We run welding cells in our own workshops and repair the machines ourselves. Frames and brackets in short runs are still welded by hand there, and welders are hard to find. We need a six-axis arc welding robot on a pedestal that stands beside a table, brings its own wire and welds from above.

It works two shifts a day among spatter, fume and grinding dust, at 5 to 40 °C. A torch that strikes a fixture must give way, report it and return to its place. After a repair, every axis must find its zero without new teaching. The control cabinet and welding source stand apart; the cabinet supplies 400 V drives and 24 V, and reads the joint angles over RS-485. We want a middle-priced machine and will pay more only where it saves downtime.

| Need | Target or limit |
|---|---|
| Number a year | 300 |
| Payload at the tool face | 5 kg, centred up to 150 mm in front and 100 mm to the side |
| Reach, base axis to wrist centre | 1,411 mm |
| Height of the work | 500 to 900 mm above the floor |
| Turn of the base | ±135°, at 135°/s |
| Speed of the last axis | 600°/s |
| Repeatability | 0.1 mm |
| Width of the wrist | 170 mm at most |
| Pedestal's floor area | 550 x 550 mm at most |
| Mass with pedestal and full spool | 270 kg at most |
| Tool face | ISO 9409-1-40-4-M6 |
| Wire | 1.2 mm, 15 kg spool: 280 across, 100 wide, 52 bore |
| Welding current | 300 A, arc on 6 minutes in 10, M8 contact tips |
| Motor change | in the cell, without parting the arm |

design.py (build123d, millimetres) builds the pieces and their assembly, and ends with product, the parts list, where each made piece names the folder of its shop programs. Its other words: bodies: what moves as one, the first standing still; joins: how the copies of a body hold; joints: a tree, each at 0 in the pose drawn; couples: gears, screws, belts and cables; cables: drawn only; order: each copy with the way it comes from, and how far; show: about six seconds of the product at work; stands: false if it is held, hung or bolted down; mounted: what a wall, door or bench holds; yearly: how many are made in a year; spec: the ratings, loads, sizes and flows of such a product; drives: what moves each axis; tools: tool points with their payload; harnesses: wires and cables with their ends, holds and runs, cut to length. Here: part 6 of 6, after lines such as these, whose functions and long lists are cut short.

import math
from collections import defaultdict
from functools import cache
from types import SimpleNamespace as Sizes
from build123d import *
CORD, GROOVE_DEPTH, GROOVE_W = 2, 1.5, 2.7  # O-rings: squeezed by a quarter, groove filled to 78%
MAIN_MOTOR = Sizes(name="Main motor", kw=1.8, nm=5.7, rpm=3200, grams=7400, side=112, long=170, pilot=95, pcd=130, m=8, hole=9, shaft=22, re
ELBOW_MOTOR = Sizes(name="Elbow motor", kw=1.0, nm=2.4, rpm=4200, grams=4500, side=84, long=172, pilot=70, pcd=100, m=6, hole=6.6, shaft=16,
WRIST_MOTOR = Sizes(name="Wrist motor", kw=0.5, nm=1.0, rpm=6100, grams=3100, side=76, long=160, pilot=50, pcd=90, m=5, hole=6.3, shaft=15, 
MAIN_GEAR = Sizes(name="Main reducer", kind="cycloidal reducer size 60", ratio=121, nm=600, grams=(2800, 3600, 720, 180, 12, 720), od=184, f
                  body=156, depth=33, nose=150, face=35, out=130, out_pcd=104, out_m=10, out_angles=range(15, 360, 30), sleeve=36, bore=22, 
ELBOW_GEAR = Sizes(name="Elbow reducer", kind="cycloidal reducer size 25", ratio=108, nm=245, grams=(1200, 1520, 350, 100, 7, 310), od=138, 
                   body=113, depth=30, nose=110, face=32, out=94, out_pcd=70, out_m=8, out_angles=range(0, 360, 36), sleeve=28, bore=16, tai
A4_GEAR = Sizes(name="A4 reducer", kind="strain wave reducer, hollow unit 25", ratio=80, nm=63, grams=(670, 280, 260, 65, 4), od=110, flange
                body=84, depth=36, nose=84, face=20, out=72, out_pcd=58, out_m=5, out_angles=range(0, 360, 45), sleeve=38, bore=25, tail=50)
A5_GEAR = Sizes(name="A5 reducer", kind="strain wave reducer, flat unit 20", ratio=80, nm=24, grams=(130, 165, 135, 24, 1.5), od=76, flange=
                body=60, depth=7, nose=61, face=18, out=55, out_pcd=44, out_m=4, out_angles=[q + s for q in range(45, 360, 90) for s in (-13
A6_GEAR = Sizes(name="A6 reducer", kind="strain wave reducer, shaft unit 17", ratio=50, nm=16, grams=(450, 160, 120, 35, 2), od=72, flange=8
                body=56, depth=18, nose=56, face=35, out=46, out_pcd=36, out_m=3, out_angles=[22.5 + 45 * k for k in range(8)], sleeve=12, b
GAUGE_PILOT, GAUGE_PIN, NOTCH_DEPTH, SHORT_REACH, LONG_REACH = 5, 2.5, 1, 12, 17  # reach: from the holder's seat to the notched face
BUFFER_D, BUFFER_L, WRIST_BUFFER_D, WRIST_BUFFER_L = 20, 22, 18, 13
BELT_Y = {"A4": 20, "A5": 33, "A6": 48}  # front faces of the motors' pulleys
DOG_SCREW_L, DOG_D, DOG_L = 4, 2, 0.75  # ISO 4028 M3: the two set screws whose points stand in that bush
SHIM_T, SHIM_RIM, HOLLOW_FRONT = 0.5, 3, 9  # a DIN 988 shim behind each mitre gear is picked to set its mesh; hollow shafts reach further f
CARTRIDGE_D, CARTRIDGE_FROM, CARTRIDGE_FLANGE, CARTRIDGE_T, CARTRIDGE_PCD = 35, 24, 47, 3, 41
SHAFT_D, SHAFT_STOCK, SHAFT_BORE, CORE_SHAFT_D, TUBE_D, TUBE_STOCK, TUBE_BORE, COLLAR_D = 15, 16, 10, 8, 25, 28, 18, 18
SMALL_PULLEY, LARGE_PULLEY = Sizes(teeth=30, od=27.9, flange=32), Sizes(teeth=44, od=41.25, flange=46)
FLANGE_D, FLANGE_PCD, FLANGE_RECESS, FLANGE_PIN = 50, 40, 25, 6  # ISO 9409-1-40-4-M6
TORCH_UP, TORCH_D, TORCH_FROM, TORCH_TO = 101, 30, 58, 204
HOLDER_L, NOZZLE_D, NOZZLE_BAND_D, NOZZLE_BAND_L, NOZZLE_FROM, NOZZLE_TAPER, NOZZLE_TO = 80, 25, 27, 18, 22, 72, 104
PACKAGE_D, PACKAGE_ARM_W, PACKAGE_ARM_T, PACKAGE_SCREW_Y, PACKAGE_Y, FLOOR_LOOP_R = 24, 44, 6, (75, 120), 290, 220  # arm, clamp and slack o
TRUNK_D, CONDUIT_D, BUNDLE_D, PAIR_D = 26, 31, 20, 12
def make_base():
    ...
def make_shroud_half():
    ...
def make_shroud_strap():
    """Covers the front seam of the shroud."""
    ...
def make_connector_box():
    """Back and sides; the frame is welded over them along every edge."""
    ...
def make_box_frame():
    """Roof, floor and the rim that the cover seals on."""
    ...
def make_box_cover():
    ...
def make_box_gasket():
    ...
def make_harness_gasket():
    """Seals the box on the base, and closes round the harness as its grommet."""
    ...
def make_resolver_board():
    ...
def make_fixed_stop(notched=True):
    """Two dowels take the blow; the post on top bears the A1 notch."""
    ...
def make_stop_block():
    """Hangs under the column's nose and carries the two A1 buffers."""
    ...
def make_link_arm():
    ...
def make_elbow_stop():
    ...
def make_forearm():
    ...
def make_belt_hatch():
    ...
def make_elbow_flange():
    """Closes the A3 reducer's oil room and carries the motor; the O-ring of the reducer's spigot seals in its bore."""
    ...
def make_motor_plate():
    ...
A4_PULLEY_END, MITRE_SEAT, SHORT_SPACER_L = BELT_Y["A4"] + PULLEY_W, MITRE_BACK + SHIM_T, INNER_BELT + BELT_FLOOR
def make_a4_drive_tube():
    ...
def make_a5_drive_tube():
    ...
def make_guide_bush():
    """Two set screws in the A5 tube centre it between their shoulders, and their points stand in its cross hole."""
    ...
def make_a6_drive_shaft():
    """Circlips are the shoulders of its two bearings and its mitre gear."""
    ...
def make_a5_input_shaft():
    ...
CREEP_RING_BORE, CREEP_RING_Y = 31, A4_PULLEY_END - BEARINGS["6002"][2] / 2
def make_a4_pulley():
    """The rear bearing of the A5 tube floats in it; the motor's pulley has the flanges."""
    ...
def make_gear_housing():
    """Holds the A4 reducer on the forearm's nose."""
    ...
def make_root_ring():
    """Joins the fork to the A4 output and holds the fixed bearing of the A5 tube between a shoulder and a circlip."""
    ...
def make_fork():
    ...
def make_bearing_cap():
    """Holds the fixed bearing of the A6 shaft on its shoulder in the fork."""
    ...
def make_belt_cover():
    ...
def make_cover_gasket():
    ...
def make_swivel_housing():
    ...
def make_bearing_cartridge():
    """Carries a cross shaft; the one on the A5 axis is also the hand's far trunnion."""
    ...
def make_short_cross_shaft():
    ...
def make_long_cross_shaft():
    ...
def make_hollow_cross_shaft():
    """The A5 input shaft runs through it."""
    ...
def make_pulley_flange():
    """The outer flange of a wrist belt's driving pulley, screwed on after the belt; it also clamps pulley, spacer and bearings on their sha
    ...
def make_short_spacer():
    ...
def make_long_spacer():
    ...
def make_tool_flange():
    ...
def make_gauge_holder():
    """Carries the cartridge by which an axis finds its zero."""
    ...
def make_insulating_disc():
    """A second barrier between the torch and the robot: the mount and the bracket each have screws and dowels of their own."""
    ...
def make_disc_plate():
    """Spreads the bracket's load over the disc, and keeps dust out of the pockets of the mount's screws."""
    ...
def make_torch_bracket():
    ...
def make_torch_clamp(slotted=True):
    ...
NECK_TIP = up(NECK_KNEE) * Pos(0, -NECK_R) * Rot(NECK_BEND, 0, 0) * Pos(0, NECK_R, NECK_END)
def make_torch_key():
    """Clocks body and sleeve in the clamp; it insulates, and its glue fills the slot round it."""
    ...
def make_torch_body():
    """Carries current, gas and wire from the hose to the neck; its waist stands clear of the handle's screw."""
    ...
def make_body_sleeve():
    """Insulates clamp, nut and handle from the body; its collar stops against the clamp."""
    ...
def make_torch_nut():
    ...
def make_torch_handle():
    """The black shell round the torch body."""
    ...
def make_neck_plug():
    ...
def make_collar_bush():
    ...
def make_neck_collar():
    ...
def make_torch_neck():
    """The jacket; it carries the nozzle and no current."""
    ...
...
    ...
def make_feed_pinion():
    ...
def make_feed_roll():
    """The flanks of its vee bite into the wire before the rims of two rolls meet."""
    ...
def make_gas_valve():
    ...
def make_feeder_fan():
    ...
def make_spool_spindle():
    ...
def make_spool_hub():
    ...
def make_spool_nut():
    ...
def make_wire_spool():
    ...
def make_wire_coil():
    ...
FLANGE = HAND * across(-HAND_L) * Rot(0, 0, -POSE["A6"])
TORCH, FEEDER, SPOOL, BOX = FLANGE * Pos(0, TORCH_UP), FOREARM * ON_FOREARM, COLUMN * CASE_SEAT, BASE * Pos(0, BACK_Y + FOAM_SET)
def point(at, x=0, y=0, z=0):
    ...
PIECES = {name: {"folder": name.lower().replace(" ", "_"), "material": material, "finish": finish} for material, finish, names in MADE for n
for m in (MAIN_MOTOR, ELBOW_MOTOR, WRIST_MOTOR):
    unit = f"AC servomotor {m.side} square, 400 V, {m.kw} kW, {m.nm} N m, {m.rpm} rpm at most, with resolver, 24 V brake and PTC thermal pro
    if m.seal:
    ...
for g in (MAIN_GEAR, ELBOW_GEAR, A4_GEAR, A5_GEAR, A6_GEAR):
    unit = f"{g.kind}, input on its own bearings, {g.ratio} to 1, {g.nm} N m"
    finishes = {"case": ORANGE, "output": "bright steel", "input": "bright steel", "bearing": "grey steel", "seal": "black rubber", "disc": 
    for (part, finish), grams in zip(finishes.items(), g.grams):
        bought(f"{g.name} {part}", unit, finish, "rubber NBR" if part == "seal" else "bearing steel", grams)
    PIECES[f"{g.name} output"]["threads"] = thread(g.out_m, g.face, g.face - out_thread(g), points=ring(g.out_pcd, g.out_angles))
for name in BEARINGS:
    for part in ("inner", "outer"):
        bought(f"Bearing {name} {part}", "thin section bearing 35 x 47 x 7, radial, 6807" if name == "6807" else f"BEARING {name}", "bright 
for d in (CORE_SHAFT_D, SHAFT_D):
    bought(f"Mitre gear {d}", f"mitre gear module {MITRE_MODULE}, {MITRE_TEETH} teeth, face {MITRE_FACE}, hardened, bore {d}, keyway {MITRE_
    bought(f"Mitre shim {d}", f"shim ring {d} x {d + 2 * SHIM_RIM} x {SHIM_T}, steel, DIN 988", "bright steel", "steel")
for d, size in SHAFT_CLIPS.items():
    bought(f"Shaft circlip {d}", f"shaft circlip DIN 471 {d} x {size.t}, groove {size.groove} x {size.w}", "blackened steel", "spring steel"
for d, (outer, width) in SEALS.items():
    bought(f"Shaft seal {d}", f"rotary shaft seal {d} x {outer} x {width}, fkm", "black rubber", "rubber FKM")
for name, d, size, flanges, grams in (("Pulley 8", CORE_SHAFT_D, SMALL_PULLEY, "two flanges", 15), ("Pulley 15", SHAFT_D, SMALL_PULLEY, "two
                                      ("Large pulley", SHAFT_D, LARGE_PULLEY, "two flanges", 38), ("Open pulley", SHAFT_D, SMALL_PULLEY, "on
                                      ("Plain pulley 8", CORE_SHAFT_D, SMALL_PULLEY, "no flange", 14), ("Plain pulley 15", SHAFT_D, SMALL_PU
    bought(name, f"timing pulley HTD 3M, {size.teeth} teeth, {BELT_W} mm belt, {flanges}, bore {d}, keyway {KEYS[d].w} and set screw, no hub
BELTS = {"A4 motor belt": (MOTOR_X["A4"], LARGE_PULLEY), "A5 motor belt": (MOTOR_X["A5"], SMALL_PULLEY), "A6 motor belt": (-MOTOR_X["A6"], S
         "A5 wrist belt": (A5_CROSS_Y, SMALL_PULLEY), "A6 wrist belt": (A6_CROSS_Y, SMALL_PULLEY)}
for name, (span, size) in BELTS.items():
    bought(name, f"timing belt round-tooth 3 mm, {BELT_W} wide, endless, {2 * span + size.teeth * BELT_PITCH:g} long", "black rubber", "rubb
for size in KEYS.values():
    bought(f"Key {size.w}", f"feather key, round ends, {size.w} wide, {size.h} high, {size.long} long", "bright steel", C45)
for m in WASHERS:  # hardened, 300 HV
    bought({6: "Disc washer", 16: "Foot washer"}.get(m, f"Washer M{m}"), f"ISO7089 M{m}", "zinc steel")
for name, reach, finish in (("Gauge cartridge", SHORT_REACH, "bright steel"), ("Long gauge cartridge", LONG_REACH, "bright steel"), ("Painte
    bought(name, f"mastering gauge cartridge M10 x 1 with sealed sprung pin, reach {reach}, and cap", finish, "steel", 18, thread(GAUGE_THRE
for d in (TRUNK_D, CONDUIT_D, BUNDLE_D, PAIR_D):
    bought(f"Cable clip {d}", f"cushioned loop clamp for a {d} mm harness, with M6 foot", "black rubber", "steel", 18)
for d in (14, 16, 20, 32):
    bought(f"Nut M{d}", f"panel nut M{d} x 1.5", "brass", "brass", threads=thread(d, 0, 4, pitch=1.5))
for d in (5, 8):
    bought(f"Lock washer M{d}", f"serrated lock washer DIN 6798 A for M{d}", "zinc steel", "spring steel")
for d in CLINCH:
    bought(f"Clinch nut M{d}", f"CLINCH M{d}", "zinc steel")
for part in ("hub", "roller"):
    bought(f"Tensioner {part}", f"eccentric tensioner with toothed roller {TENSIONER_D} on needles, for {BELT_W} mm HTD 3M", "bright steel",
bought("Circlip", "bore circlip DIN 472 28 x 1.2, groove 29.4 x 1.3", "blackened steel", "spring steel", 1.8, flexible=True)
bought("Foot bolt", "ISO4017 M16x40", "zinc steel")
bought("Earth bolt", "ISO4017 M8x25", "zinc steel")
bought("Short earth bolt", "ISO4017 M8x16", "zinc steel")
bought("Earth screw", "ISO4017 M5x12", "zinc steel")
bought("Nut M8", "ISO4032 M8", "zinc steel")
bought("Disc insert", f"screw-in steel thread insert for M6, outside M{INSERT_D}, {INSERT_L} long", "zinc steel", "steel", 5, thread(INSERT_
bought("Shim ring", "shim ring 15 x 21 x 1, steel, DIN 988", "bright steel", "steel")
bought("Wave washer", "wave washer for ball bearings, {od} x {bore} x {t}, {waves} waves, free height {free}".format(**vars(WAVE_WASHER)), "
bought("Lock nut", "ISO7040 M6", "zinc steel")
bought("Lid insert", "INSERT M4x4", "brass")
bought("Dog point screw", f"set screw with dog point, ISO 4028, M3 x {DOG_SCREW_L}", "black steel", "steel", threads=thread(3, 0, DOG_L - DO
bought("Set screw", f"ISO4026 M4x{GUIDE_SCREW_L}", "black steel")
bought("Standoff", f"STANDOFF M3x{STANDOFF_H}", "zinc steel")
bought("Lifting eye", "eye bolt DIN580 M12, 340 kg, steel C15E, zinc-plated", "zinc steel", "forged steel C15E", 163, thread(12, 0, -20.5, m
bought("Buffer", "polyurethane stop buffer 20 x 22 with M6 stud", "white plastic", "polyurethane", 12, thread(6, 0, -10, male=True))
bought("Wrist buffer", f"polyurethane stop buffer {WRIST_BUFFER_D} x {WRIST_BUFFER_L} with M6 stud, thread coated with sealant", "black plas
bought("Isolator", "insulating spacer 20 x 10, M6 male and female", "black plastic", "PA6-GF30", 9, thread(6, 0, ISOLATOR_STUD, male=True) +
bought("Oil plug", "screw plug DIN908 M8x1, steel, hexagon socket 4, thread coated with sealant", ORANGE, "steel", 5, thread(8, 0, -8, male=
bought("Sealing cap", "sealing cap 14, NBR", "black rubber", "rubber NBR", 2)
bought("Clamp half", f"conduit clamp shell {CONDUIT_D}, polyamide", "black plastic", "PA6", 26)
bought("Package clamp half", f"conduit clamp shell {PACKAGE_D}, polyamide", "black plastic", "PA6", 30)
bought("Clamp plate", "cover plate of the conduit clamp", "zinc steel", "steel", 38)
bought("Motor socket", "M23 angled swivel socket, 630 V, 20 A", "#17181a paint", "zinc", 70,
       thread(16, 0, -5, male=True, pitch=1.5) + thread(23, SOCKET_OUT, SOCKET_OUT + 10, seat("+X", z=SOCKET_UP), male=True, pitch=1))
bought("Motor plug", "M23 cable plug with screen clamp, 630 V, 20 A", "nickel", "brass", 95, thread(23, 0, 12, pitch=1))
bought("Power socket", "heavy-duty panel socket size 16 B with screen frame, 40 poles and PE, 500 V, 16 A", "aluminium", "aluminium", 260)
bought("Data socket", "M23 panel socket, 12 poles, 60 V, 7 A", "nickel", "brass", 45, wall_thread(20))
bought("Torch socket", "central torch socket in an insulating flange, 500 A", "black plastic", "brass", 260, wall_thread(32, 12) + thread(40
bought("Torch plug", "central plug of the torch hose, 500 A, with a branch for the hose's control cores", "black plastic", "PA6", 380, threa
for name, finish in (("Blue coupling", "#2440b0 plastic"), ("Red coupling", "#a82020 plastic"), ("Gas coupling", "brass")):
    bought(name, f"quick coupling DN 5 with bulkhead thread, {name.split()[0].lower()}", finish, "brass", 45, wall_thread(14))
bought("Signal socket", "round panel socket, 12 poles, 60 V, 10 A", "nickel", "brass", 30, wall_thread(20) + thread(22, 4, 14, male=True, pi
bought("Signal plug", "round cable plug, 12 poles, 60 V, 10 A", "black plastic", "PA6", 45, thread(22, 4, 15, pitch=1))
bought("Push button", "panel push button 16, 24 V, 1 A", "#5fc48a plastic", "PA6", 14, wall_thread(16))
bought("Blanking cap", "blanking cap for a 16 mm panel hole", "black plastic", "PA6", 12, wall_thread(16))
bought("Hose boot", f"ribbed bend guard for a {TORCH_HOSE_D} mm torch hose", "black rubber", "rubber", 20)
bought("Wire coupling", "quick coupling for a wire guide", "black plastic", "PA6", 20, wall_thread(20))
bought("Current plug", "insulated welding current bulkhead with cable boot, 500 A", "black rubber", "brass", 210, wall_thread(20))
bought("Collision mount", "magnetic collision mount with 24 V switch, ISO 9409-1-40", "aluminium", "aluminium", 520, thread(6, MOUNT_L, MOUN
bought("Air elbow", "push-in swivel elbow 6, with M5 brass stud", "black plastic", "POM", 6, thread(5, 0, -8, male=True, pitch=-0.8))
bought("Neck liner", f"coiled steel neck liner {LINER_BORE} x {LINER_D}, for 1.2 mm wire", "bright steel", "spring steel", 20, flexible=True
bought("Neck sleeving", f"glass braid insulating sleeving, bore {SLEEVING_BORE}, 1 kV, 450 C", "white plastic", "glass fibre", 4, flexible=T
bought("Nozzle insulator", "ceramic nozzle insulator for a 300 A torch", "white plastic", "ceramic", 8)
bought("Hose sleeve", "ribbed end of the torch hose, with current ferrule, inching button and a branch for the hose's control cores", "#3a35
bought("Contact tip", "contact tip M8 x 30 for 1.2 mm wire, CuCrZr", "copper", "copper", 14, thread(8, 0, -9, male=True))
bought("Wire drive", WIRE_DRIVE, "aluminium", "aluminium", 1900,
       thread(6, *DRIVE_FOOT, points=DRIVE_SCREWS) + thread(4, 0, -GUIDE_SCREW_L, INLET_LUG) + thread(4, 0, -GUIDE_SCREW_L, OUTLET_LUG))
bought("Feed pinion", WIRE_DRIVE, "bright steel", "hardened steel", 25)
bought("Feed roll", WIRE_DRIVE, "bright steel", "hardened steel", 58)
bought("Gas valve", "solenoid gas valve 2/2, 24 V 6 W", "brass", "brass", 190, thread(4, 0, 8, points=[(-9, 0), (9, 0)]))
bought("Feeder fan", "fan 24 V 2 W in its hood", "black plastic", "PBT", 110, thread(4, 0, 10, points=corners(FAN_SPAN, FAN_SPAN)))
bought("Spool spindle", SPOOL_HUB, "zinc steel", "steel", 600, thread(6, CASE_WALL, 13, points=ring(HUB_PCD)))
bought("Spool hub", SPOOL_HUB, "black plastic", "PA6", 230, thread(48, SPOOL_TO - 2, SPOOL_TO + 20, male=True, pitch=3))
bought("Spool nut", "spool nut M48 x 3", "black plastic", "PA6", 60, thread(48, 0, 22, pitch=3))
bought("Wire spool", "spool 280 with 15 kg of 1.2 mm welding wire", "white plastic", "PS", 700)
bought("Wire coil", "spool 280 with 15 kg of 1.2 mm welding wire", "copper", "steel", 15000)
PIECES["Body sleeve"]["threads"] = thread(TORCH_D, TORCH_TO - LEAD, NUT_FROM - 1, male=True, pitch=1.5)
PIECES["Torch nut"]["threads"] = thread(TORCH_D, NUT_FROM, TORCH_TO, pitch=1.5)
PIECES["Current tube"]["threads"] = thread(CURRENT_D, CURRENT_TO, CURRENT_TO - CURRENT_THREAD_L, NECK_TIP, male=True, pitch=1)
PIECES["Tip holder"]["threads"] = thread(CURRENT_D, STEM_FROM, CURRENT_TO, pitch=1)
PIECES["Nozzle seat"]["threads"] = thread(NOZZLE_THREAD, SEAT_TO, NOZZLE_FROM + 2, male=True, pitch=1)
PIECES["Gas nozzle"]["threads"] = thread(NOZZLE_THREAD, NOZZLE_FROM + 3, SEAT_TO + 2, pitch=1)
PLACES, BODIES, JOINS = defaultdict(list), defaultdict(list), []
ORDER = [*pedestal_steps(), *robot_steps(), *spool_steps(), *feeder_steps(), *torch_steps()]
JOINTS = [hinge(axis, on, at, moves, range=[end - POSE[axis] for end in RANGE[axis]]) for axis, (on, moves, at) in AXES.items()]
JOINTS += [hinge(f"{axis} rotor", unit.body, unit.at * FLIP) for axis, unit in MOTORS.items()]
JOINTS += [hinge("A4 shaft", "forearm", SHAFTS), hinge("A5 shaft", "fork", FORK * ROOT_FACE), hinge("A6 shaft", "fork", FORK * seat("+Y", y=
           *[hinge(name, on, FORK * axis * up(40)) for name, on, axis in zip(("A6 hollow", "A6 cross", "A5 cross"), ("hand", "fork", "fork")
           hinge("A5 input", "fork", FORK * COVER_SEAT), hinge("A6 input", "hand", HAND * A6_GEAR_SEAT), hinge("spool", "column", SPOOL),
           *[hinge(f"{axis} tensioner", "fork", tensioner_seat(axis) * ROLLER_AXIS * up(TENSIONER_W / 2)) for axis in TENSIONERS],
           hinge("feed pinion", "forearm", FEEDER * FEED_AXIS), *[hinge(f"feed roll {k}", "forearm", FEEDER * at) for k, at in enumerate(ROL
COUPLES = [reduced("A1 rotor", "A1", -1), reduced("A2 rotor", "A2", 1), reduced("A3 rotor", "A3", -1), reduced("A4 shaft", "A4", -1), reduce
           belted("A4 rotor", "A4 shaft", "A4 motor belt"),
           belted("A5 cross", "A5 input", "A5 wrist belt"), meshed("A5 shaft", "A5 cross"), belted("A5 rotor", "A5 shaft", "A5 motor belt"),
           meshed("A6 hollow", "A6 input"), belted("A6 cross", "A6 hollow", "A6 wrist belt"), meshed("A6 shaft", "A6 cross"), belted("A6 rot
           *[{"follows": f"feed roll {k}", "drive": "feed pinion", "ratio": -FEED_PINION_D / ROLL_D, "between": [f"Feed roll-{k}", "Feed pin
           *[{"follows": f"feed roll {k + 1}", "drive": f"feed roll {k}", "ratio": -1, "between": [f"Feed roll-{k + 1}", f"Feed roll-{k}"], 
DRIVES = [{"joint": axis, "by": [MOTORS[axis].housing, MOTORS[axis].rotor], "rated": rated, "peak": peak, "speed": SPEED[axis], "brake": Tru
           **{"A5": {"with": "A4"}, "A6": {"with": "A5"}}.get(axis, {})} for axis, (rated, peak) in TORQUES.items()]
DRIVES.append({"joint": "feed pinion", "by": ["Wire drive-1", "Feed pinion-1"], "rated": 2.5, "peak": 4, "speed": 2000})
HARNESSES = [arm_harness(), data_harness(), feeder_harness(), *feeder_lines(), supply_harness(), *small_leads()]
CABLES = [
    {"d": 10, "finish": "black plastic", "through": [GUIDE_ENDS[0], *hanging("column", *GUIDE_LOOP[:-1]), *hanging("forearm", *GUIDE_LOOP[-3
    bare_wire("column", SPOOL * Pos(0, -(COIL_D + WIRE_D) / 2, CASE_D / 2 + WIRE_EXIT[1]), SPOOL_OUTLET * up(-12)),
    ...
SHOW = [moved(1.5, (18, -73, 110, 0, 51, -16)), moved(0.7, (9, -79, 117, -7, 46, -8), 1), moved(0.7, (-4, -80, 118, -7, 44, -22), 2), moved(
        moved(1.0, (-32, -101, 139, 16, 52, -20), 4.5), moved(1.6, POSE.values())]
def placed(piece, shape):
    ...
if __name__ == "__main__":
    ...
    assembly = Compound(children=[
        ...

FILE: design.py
        *placed("Main reducer seal", make_reducer_seal(MAIN_GEAR)),  # Main reducer seal
        *placed("Main reducer disc", make_reducer_disc(MAIN_GEAR)),  # Main reducer disc
        *placed("O-ring 153x2", make_o_ring(153, 2)),  # O-ring 153x2
        *placed("O-ring 70x2", make_o_ring(70, 2)),  # O-ring 70x2
        *placed("Painted screw M6x30", make_cap_screw(6, 30)),  # Painted screw M6x30
        *placed("Cable clip 26", make_p_clip(26)),  # Cable clip 26
        *placed("Screw M6x12", make_cap_screw(6, 12)),  # Screw M6x12
        PLACES["Base"][0] * make_base(),  # Base-1
        *placed("Washer M10", make_washer(10)),  # Washer M10
        *placed("Screw M10x35", make_cap_screw(10, 35)),  # Screw M10x35
        *placed("Oil plug", make_oil_plug()),  # Oil plug
        *placed("Main motor housing", make_motor_housing(MAIN_MOTOR)),  # Main motor housing
        *placed("Main motor end cap", make_motor_end_cap(MAIN_MOTOR)),  # Main motor end cap
        *placed("Main motor stator", make_motor_stator(MAIN_MOTOR)),  # Main motor stator
        *placed("Main motor brake", make_motor_brake(MAIN_MOTOR)),  # Main motor brake
        *placed("Main motor resolver", make_motor_resolver(MAIN_MOTOR)),  # Main motor resolver
        *placed("Main motor seal", make_motor_seal(MAIN_MOTOR)),  # Main motor seal
        *placed("Main motor bearing", make_motor_bearing(MAIN_MOTOR)),  # Main motor bearing
        *placed("Main motor rotor", make_motor_rotor(MAIN_MOTOR)),  # Main motor rotor
        *placed("O-ring 100x2", make_o_ring(100, 2)),  # O-ring 100x2
        *placed("Bright screw M8x25", make_cap_screw(8, 25)),  # Bright screw M8x25
        *placed("Motor socket", make_motor_socket()),  # Motor socket
        *placed("Motor plug", make_motor_plug()),  # Motor plug
        PLACES["Lifting eye"][0] * make_lifting_eye(),  # Lifting eye-1
        *placed("Dowel 8x24", make_dowel(8, 24)),  # Dowel 8x24
        PLACES["Fixed stop"][0] * make_fixed_stop(),  # Fixed stop-1
        *placed("Screw M8x35", make_cap_screw(8, 35)),  # Screw M8x35
        *placed("Gauge holder", make_gauge_holder()),  # Gauge holder
        *placed("Long gauge cartridge", make_gauge_cartridge(LONG_REACH)),  # Long gauge cartridge
        *placed("Bright screw M4x12", make_cap_screw(4, 12)),  # Bright screw M4x12
        PLACES["Cable clip 31"][0] * make_p_clip(31),  # Cable clip 31-1
        PLACES["Cable clip 12"][0] * make_p_clip(12),  # Cable clip 12-1
        PLACES["Link arm"][0] * make_link_arm(),  # Link arm-1
        *placed("Buffer", make_buffer(BUFFER_D, BUFFER_L)),  # Buffer
        *placed("Clamp half", make_clamp_half(CONDUIT_D)),  # Clamp half
        *placed("Clamp plate", make_clamp_plate()),  # Clamp plate
        *placed("Screw M6x60", make_cap_screw(6, 60)),  # Screw M6x60
        *placed("Screw M10x45", make_cap_screw(10, 45)),  # Screw M10x45
        PLACES["Forearm"][0] * make_forearm(),  # Forearm-1
        PLACES["A4 drive tube"][0] * make_a4_drive_tube(),  # A4 drive tube-1
        PLACES["A5 drive tube"][0] * make_a5_drive_tube(),  # A5 drive tube-1
        PLACES["A6 drive shaft"][0] * make_a6_drive_shaft(),  # A6 drive shaft-1
        PLACES["Gear housing"][0] * make_gear_housing(),  # Gear housing-1
        PLACES["A4 reducer case"][0] * make_reducer_case(A4_GEAR),  # A4 reducer case-1
        PLACES["A4 reducer output"][0] * make_reducer_output(A4_GEAR),  # A4 reducer output-1
        PLACES["A4 reducer input"][0] * make_reducer_input(A4_GEAR),  # A4 reducer input-1
        PLACES["A4 reducer bearing"][0] * make_reducer_bearing(A4_GEAR),  # A4 reducer bearing-1
        PLACES["A4 reducer seal"][0] * make_reducer_seal(A4_GEAR),  # A4 reducer seal-1
        *placed("Painted screw M4x16", make_cap_screw(4, 16)),  # Painted screw M4x16
        *placed("Key 8", make_key(TUBE_D)),  # Key 8
        PLACES["Root ring"][0] * make_root_ring(),  # Root ring-1
        *placed("Screw M5x16", make_cap_screw(5, 16)),  # Screw M5x16
        *placed("Bearing 6902 inner", make_inner_ring("6902")),  # Bearing 6902 inner
        *placed("Bearing 6902 outer", make_outer_ring("6902")),  # Bearing 6902 outer
        *placed("Key 5", make_key(SHAFT_D)),  # Key 5
        *placed("Mitre gear 15", make_mitre_gear(15)),  # Mitre gear 15
        PLACES["Guide bush"][0] * make_guide_bush(),  # Guide bush-1
        *placed("Dog point screw", make_set_screw(3, DOG_SCREW_L, dog=True)),  # Dog point screw
        *placed("Shaft seal 8", make_shaft_seal(CORE_SHAFT_D)),  # Shaft seal 8
        PLACES["Shaft seal 15"][0] * make_shaft_seal(SHAFT_D),  # Shaft seal 15-1
        *placed("Shaft seal 18", make_shaft_seal(COLLAR_D)),  # Shaft seal 18
        PLACES["Shaft seal 25"][0] * make_shaft_seal(TUBE_D),  # Shaft seal 25-1
        PLACES["Shaft seal 35"][0] * make_shaft_seal(CARTRIDGE_D),  # Shaft seal 35-1
        *placed("Mitre shim 8", make_shim_ring(CORE_SHAFT_D, SHIM_T)),  # Mitre shim 8
        *placed("Mitre shim 15", make_shim_ring(SHAFT_D, SHIM_T)),  # Mitre shim 15
        *placed("Shaft circlip 8", make_shaft_circlip(CORE_SHAFT_D)),  # Shaft circlip 8
        PLACES["Shaft circlip 15"][0] * make_shaft_circlip(SHAFT_D),  # Shaft circlip 15-1
        PLACES["Bearing 698 inner"][0] * make_inner_ring("698"),  # Bearing 698 inner-1
        PLACES["Bearing 698 outer"][0] * make_outer_ring("698"),  # Bearing 698 outer-1
        PLACES["Bearing cap"][0] * make_bearing_cap(),  # Bearing cap-1
        *placed("Key 2", make_key(CORE_SHAFT_D)),  # Key 2
        *placed("Mitre gear 8", make_mitre_gear(8)),  # Mitre gear 8
        *placed("Bearing 688 inner", make_inner_ring("688")),  # Bearing 688 inner
        *placed("Bearing 688 outer", make_outer_ring("688")),  # Bearing 688 outer
        PLACES["Fork"][0] * make_fork(),  # Fork-1
        *placed("Painted screw M4x25", make_cap_screw(4, 25)),  # Painted screw M4x25
        *placed("Wrist buffer", make_buffer(WRIST_BUFFER_D, WRIST_BUFFER_L)),  # Wrist buffer
        *placed("Bearing cartridge", make_bearing_cartridge()),  # Bearing cartridge
        PLACES["Long cross shaft"][0] * make_long_cross_shaft(),  # Long cross shaft-1
        *placed("Circlip", make_circlip()),  # Circlip
        *placed("Button screw M3x8", make_button_screw(3, 8)),  # Button screw M3x8
        PLACES["Long spacer"][0] * make_long_spacer(),  # Long spacer-1
        *placed("Pulley 15", make_pulley(15)),  # Pulley 15
        PLACES["Short cross shaft"][0] * make_short_cross_shaft(),  # Short cross shaft-1
        PLACES["Hollow cross shaft"][0] * make_hollow_cross_shaft(),  # Hollow cross shaft-1
        *placed("Open pulley", make_pulley(SHAFT_D, flanges=1)),  # Open pulley
        *placed("Pulley flange", make_pulley_flange()),  # Pulley flange
        PLACES["Plain pulley 15"][0] * make_pulley(SHAFT_D, flanges=0),  # Plain pulley 15-1
        PLACES["Plain pulley 8"][0] * make_pulley(CORE_SHAFT_D, flanges=0),  # Plain pulley 8-1
        *placed("Short spacer", make_short_spacer()),  # Short spacer
        PLACES["Swivel housing"][0] * make_swivel_housing(),  # Swivel housing-1
        PLACES["A6 reducer case"][0] * make_reducer_case(A6_GEAR),  # A6 reducer case-1
        PLACES["A6 reducer output"][0] * make_reducer_output(A6_GEAR),  # A6 reducer output-1
        PLACES["A6 reducer input"][0] * make_reducer_input(A6_GEAR),  # A6 reducer input-1
        PLACES["A6 reducer bearing"][0] * make_reducer_bearing(A6_GEAR),  # A6 reducer bearing-1
        PLACES["A6 reducer seal"][0] * make_reducer_seal(A6_GEAR),  # A6 reducer seal-1
        PLACES["A5 reducer case"][0] * make_reducer_case(A5_GEAR),  # A5 reducer case-1
        PLACES["A5 reducer output"][0] * make_reducer_output(A5_GEAR),  # A5 reducer output-1
        PLACES["A5 reducer input"][0] * make_reducer_input(A5_GEAR),  # A5 reducer input-1
        PLACES["A5 reducer bearing"][0] * make_reducer_bearing(A5_GEAR),  # A5 reducer bearing-1
        PLACES["A5 reducer seal"][0] * make_reducer_seal(A5_GEAR),  # A5 reducer seal-1
        *placed("Painted screw M3x12", make_cap_screw(3, 12)),  # Painted screw M3x12
        *placed("Painted screw M3x16", make_cap_screw(3, 16)),  # Painted screw M3x16
        PLACES["Tool flange"][0] * make_tool_flange(),  # Tool flange-1
        *placed("Screw M3x16", make_cap_screw(3, 16)),  # Screw M3x16
        PLACES["Bearing 6807 inner"][0] * make_inner_ring("6807"),  # Bearing 6807 inner-1
        PLACES["Bearing 6807 outer"][0] * make_outer_ring("6807"),  # Bearing 6807 outer-1
        *placed("Gauge cartridge", make_gauge_cartridge(SHORT_REACH)),  # Gauge cartridge
        *placed("Painted screw M4x20", make_cap_screw(4, 20)),  # Painted screw M4x20
        PLACES["A5 input shaft"][0] * make_a5_input_shaft(),  # A5 input shaft-1
        PLACES["A6 wrist belt"][0] * make_belt(*BELTS["A6 wrist belt"]),  # A6 wrist belt-1
        PLACES["Spacer M4x5"][0] * make_spacer(4, 5),  # Spacer M4x5-1
        *placed("Tensioner hub", make_tensioner_hub()),  # Tensioner hub
        *placed("Tensioner roller", make_tensioner_roller()),  # Tensioner roller
        PLACES["Screw M4x20"][0] * make_cap_screw(4, 20),  # Screw M4x20-1
        PLACES["Pulley 8"][0] * make_pulley(8),  # Pulley 8-1
        PLACES["A5 wrist belt"][0] * make_belt(*BELTS["A5 wrist belt"]),  # A5 wrist belt-1
        PLACES["Spacer M4x20"][0] * make_spacer(4, 20),  # Spacer M4x20-1
        PLACES["Screw M4x35"][0] * make_cap_screw(4, 35),  # Screw M4x35-1
        *placed("Dowel 4x12", make_dowel(4, 12)),  # Dowel 4x12
        PLACES["Cover gasket"][0] * make_cover_gasket(),  # Cover gasket-1
        PLACES["Belt cover"][0] * make_belt_cover(),  # Belt cover-1
        PLACES["Wave washer"][0] * make_wave_washer(),  # Wave washer-1
        *placed("Painted screw M3x20", make_cap_screw(3, 20)),  # Painted screw M3x20
        PLACES["Sealing cap"][0] * make_sealing_cap(),  # Sealing cap-1
        *placed("Painted screw M5x20", make_cap_screw(5, 20)),  # Painted screw M5x20
        PLACES["Bearing 6805 inner"][0] * make_inner_ring("6805"),  # Bearing 6805 inner-1
        PLACES["Bearing 6805 outer"][0] * make_outer_ring("6805"),  # Bearing 6805 outer-1
        PLACES["A4 pulley"][0] * make_a4_pulley(),  # A4 pulley-1
        PLACES["O-ring 31x2"][0] * make_o_ring(CREEP_RING_BORE, CORD),  # O-ring 31x2-1
        PLACES["Bearing 6002 inner"][0] * make_inner_ring("6002"),  # Bearing 6002 inner-1
        PLACES["Bearing 6002 outer"][0] * make_outer_ring("6002"),  # Bearing 6002 outer-1
        PLACES["Shim ring"][0] * make_shim_ring(SHAFT_D, BELT_Y["A5"] - A4_PULLEY_END),  # Shim ring-1
        PLACES["A4 motor belt"][0] * make_belt(*BELTS["A4 motor belt"]),  # A4 motor belt-1
        PLACES["A5 motor belt"][0] * make_belt(*BELTS["A5 motor belt"]),  # A5 motor belt-1
        PLACES["A6 motor belt"][0] * make_belt(*BELTS["A6 motor belt"]),  # A6 motor belt-1
        PLACES["Motor plate"][0] * make_motor_plate(),  # Motor plate-1
        *placed("Wrist motor housing", make_motor_housing(WRIST_MOTOR)),  # Wrist motor housing
        *placed("Wrist motor end cap", make_motor_end_cap(WRIST_MOTOR)),  # Wrist motor end cap
        *placed("Wrist motor stator", make_motor_stator(WRIST_MOTOR)),  # Wrist motor stator
        *placed("Wrist motor brake", make_motor_brake(WRIST_MOTOR)),  # Wrist motor brake
        *placed("Wrist motor resolver", make_motor_resolver(WRIST_MOTOR)),  # Wrist motor resolver
        *placed("Wrist motor bearing", make_motor_bearing(WRIST_MOTOR)),  # Wrist motor bearing
        *placed("Wrist motor rotor", make_motor_rotor(WRIST_MOTOR)),  # Wrist motor rotor
        PLACES["Large pulley"][0] * make_pulley(SHAFT_D, LARGE_PULLEY),  # Large pulley-1
        *placed("Bright screw M5x20", make_cap_screw(5, 20)),  # Bright screw M5x20
        PLACES["Belt hatch"][0] * make_belt_hatch(),  # Belt hatch-1
        *placed("Button screw M4x8", make_button_screw(4, 8)),  # Button screw M4x8
        PLACES["Elbow stop"][0] * make_elbow_stop(),  # Elbow stop-1
        *placed("Screw M8x30", make_cap_screw(8, 30)),  # Screw M8x30
        PLACES["Lock washer M5"][0] * make_lock_washer(5),  # Lock washer M5-1
        PLACES["Earth screw"][0] * make_hexagon_bolt(5, 12),  # Earth screw-1
        PLACES["Elbow reducer case"][0] * make_reducer_case(ELBOW_GEAR),  # Elbow reducer case-1
        PLACES["Elbow reducer output"][0] * make_reducer_output(ELBOW_GEAR),  # Elbow reducer output-1
        PLACES["Elbow reducer input"][0] * make_reducer_input(ELBOW_GEAR),  # Elbow reducer input-1
        *placed("Elbow reducer bearing", make_reducer_bearing(ELBOW_GEAR)),  # Elbow reducer bearing
        PLACES["Elbow reducer seal"][0] * make_reducer_seal(ELBOW_GEAR),  # Elbow reducer seal-1
        *placed("Elbow reducer disc", make_reducer_disc(ELBOW_GEAR)),  # Elbow reducer disc
        PLACES["O-ring 110x2"][0] * make_o_ring(110, 2),  # O-ring 110x2-1
        PLACES["O-ring 46x2"][0] * make_o_ring(46, 2),  # O-ring 46x2-1
        PLACES["Elbow flange"][0] * make_elbow_flange(),  # Elbow flange-1
        *placed("Painted screw M5x45", make_cap_screw(5, 45)),  # Painted screw M5x45
        PLACES["O-ring 5x1.5"][0] * make_o_ring(5, 1.5),  # O-ring 5x1.5-1
        PLACES["Painted gauge holder"][0] * make_gauge_holder(),  # Painted gauge holder-1
        PLACES["Painted gauge cartridge"][0] * make_gauge_cartridge(LONG_REACH),  # Painted gauge cartridge-1
        *placed("Painted screw M4x12", make_cap_screw(4, 12)),  # Painted screw M4x12
        PLACES["Cable clip 20"][0] * make_p_clip(20),  # Cable clip 20-1
        PLACES["Elbow motor housing"][0] * make_motor_housing(ELBOW_MOTOR),  # Elbow motor housing-1
        PLACES["Elbow motor end cap"][0] * make_motor_end_cap(ELBOW_MOTOR),  # Elbow motor end cap-1
        PLACES["Elbow motor stator"][0] * make_motor_stator(ELBOW_MOTOR),  # Elbow motor stator-1
        PLACES["Elbow motor brake"][0] * make_motor_brake(ELBOW_MOTOR),  # Elbow motor brake-1
        PLACES["Elbow motor resolver"][0] * make_motor_resolver(ELBOW_MOTOR),  # Elbow motor resolver-1
        PLACES["Elbow motor seal"][0] * make_motor_seal(ELBOW_MOTOR),  # Elbow motor seal-1
        *placed("Elbow motor bearing", make_motor_bearing(ELBOW_MOTOR)),  # Elbow motor bearing
        PLACES["Elbow motor rotor"][0] * make_motor_rotor(ELBOW_MOTOR),  # Elbow motor rotor-1
        PLACES["O-ring 75x2"][0] * make_o_ring(75, 2),  # O-ring 75x2-1
        *placed("Bright screw M6x25", make_cap_screw(6, 25)),  # Bright screw M6x25
        *placed("Washer M8", make_washer(8)),  # Washer M8
        PLACES["Connector box"][0] * make_connector_box(),  # Connector box-1
        *placed("Standoff", make_standoff()),  # Standoff
        *placed("Clinch nut M4", make_clinch_nut(4)),  # Clinch nut M4
        PLACES["Box frame"][0] * make_box_frame(),  # Box frame-1
        *placed("Clinch nut M3", make_clinch_nut(3)),  # Clinch nut M3
        PLACES["Harness gasket"][0] * make_harness_gasket(),  # Harness gasket-1
        *placed("Spacer M5x2", make_spacer(5, 2)),  # Spacer M5x2
        *placed("Button screw M5x12", make_button_screw(5, 12)),  # Button screw M5x12
        PLACES["Resolver board"][0] * make_resolver_board(),  # Resolver board-1
        *placed("Button screw M3x6", make_button_screw(3, 6)),  # Button screw M3x6
        PLACES["Power socket"][0] * make_power_socket(),  # Power socket-1
        PLACES["Data socket"][0] * make_fitting("Data socket"),  # Data socket-1
        *placed("Nut M20", make_nut(20)),  # Nut M20
        *placed("Lock washer M8", make_lock_washer(8)),  # Lock washer M8
        PLACES["Earth bolt"][0] * make_hexagon_bolt(8, 25),  # Earth bolt-1
        *placed("Short earth bolt", make_hexagon_bolt(8, 16)),  # Short earth bolt
        *placed("Nut M8", make_nut(8)),  # Nut M8
        PLACES["Box gasket"][0] * make_box_gasket(),  # Box gasket-1
        *placed("Spacer M3x2", make_spacer(3, 2)),  # Spacer M3x2
        PLACES["Box cover"][0] * make_box_cover(),  # Box cover-1
        *placed("Shroud half", make_shroud_half()),  # Shroud half
        PLACES["Shroud strap"][0] * make_shroud_strap(),  # Shroud strap-1
        *placed("Button screw M5x10", make_button_screw(5, 10)),  # Button screw M5x10
        PLACES["Bright screw M6x12"][0] * make_cap_screw(6, 12),  # Bright screw M6x12-1
        PLACES["Stop block"][0] * make_stop_block(),  # Stop block-1
        *placed("Foot washer", make_washer(16)),  # Foot washer
        *placed("Foot bolt", make_hexagon_bolt(16, 40)),  # Foot bolt
        PLACES["Spool stand"][0] * make_spool_stand(),  # Spool stand-1
        *placed("Screw M8x25", make_cap_screw(8, 25)),  # Screw M8x25
        PLACES["Spool case"][0] * make_spool_case(),  # Spool case-1
        *placed("Lid insert", make_lid_insert()),  # Lid insert
        *placed("Spacer M6x4", make_spacer(6, 4)),  # Spacer M6x4
        PLACES["Spool spindle"][0] * make_spool_spindle(),  # Spool spindle-1
        PLACES["Spool hub"][0] * make_spool_hub(),  # Spool hub-1
        *placed("Screw M6x20", make_cap_screw(6, 20)),  # Screw M6x20
        *placed("Wire coupling", make_fitting("Wire coupling")),  # Wire coupling
        PLACES["Wire spool"][0] * make_wire_spool(),  # Wire spool-1
        PLACES["Wire coil"][0] * make_wire_coil(),  # Wire coil-1
        PLACES["Spool nut"][0] * make_spool_nut(),  # Spool nut-1
        PLACES["Spool lid"][0] * make_spool_lid(),  # Spool lid-1
        *placed("Black button screw M4x8", make_button_screw(4, 8)),  # Black button screw M4x8
        PLACES["Wire drive"][0] * make_wire_drive(),  # Wire drive-1
        PLACES["Feed pinion"][0] * make_feed_pinion(),  # Feed pinion-1
        *placed("Feed roll", make_feed_roll()),  # Feed roll
        *placed("Isolator", make_isolator()),  # Isolator
        PLACES["Feeder shell"][0] * make_feeder_shell(),  # Feeder shell-1
        PLACES["Feeder fan"][0] * make_feeder_fan(),  # Feeder fan-1
        *placed("Button screw M6x8", make_button_screw(6, 8)),  # Button screw M6x8
        PLACES["Gas valve"][0] * make_gas_valve(),  # Gas valve-1
        PLACES["Feeder front"][0] * make_feeder_front(),  # Feeder front-1
        PLACES["Torch socket"][0] * make_torch_socket(),  # Torch socket-1
        PLACES["Nut M32"][0] * make_nut(32),  # Nut M32-1
        PLACES["Blue coupling"][0] * make_fitting("Hose coupling"),  # Blue coupling-1
        *placed("Nut M14", make_nut(14)),  # Nut M14
        PLACES["Red coupling"][0] * make_fitting("Hose coupling"),  # Red coupling-1
        *placed("Signal socket", make_fitting("Signal socket")),  # Signal socket
        *placed("Push button", make_fitting("Push button")),  # Push button
        *placed("Nut M16", make_nut(16)),  # Nut M16
        PLACES["Feeder rear"][0] * make_feeder_rear(),  # Feeder rear-1
        PLACES["Current plug"][0] * make_fitting("Current plug"),  # Current plug-1
        PLACES["Gas coupling"][0] * make_fitting("Hose coupling"),  # Gas coupling-1
        PLACES["Feeder saddle"][0] * make_feeder_saddle(),  # Feeder saddle-1
        *placed("Button screw M6x10", make_button_screw(6, 10)),  # Button screw M6x10
        *placed("Screw M6x16", make_cap_screw(6, 16)),  # Screw M6x16
        *placed("Lock nut", make_lock_nut()),  # Lock nut
        PLACES["Feeder lid"][0] * make_feeder_lid(),  # Feeder lid-1
        PLACES["Torch plug"][0] * make_torch_plug(),  # Torch plug-1
        PLACES["Hose boot"][0] * make_hose_boot(),  # Hose boot-1
        PLACES["Blanking cap"][0] * make_fitting("Blanking cap"),  # Blanking cap-1
        PLACES["Inlet guide"][0] * make_inlet_guide(),  # Inlet guide-1
        PLACES["Outlet guide"][0] * make_outlet_guide(),  # Outlet guide-1
        *placed("Set screw", make_set_screw(4, GUIDE_SCREW_L)),  # Set screw
        PLACES["Socket brace"][0] * make_socket_brace(),  # Socket brace-1
        *placed("Button screw M4x10", make_button_screw(4, 10)),  # Button screw M4x10
        *placed("Button screw M4x20", make_button_screw(4, 20)),  # Button screw M4x20
        PLACES["Package arm"][0] * make_package_arm(),  # Package arm-1
        *placed("Package clamp half", make_clamp_half(PACKAGE_D)),  # Package clamp half
        *placed("Signal plug", make_fitting("Signal plug")),  # Signal plug
        PLACES["Torch body"][0] * make_torch_body(),  # Torch body-1
        PLACES["Body sleeve"][0] * make_body_sleeve(),  # Body sleeve-1
        PLACES["Torch handle"][0] * make_torch_handle(),  # Torch handle-1
        PLACES["Hose sleeve"][0] * make_hose_sleeve(),  # Hose sleeve-1
        PLACES["Air elbow"][0] * make_air_elbow(),  # Air elbow-1
        PLACES["Insulating disc"][0] * make_insulating_disc(),  # Insulating disc-1
        *placed("Disc insert", make_disc_insert()),  # Disc insert
        *placed("Dowel 4x20", make_dowel(4, 20)),  # Dowel 4x20
        PLACES["Collision mount"][0] * make_collision_mount(),  # Collision mount-1
        *placed("Disc washer", make_washer(6)),  # Disc washer
        *placed("Screw M6x25", make_cap_screw(6, 25)),  # Screw M6x25
        PLACES["Disc plate"][0] * make_disc_plate(),  # Disc plate-1
        PLACES["Torch bracket"][0] * make_torch_bracket(),  # Torch bracket-1
        PLACES["Torch clamp"][0] * make_torch_clamp(),  # Torch clamp-1
        PLACES["Torch key"][0] * make_torch_key(),  # Torch key-1
        PLACES["Bright screw M5x25"][0] * make_cap_screw(5, 25),  # Bright screw M5x25-1
        PLACES["Dowel 3x8"][0] * make_dowel(3, 8),  # Dowel 3x8-1

        PLACES["O-ring 9x2"][0] * make_o_ring(9, 2),  # O-ring 9x2-1
        PLACES["Current tube"][0] * make_current_tube(),  # Current tube-1
        PLACES["Torch neck"][0] * make_torch_neck(),  # Torch neck-1
        PLACES["Neck collar"][0] * make_neck_collar(),  # Neck collar-1
        PLACES["Nozzle seat"][0] * make_nozzle_seat(),  # Nozzle seat-1
        PLACES["Collar bush"][0] * make_collar_bush(),  # Collar bush-1
        PLACES["Torch nut"][0] * make_torch_nut(),  # Torch nut-1
        PLACES["Neck plug"][0] * make_neck_plug(),  # Neck plug-1
        PLACES["Neck sleeving"][0] * make_neck_sleeving(),  # Neck sleeving-1
        PLACES["Nozzle insulator"][0] * make_nozzle_insulator(),  # Nozzle insulator-1
        PLACES["Tip holder"][0] * make_tip_holder(),  # Tip holder-1
        PLACES["Neck liner"][0] * make_neck_liner(),  # Neck liner-1
        PLACES["Contact tip"][0] * make_contact_tip(),  # Contact tip-1
        PLACES["Gas nozzle"][0] * make_gas_nozzle(),  # Gas nozzle-1
    ])

product = {
    "name": "Arc welding robot",
    "yearly": 300,
    "pieces": PIECES,
    "bodies": BODIES,
    "joins": JOINS,
    "joints": JOINTS,
    "couples": COUPLES,
    "drives": DRIVES,
    "tools": [{"on": "Tool flange-1", "at": point(FLANGE), "payload_kg": 5}],
    "harnesses": HARNESSES,
    "cables": CABLES,
    "order": ORDER,
    "show": SHOW,
    "stands": False,
    "mounted": ["Pedestal foot-1"],
    # 127 kg of robot, with an estimated 80 kg of pedestal and 30 kg of welding equipment and wire.
    "spec": {"grams": 237000, "mates": [["Tool flange-1", f"PCD {FLANGE_PCD}"]],
             # The shielding gas's way through the made pieces; hoses and the feeder's valve bring it there.
             "flows": [{"of": "argon", "bar": 0.5, "in": point(TORCH, 3, 0, TORCH_FROM + 3), "out": point(TORCH * NECK_TIP, 6, 0, NOZZLE_TO - 3), "bore": 2.5}]},
}
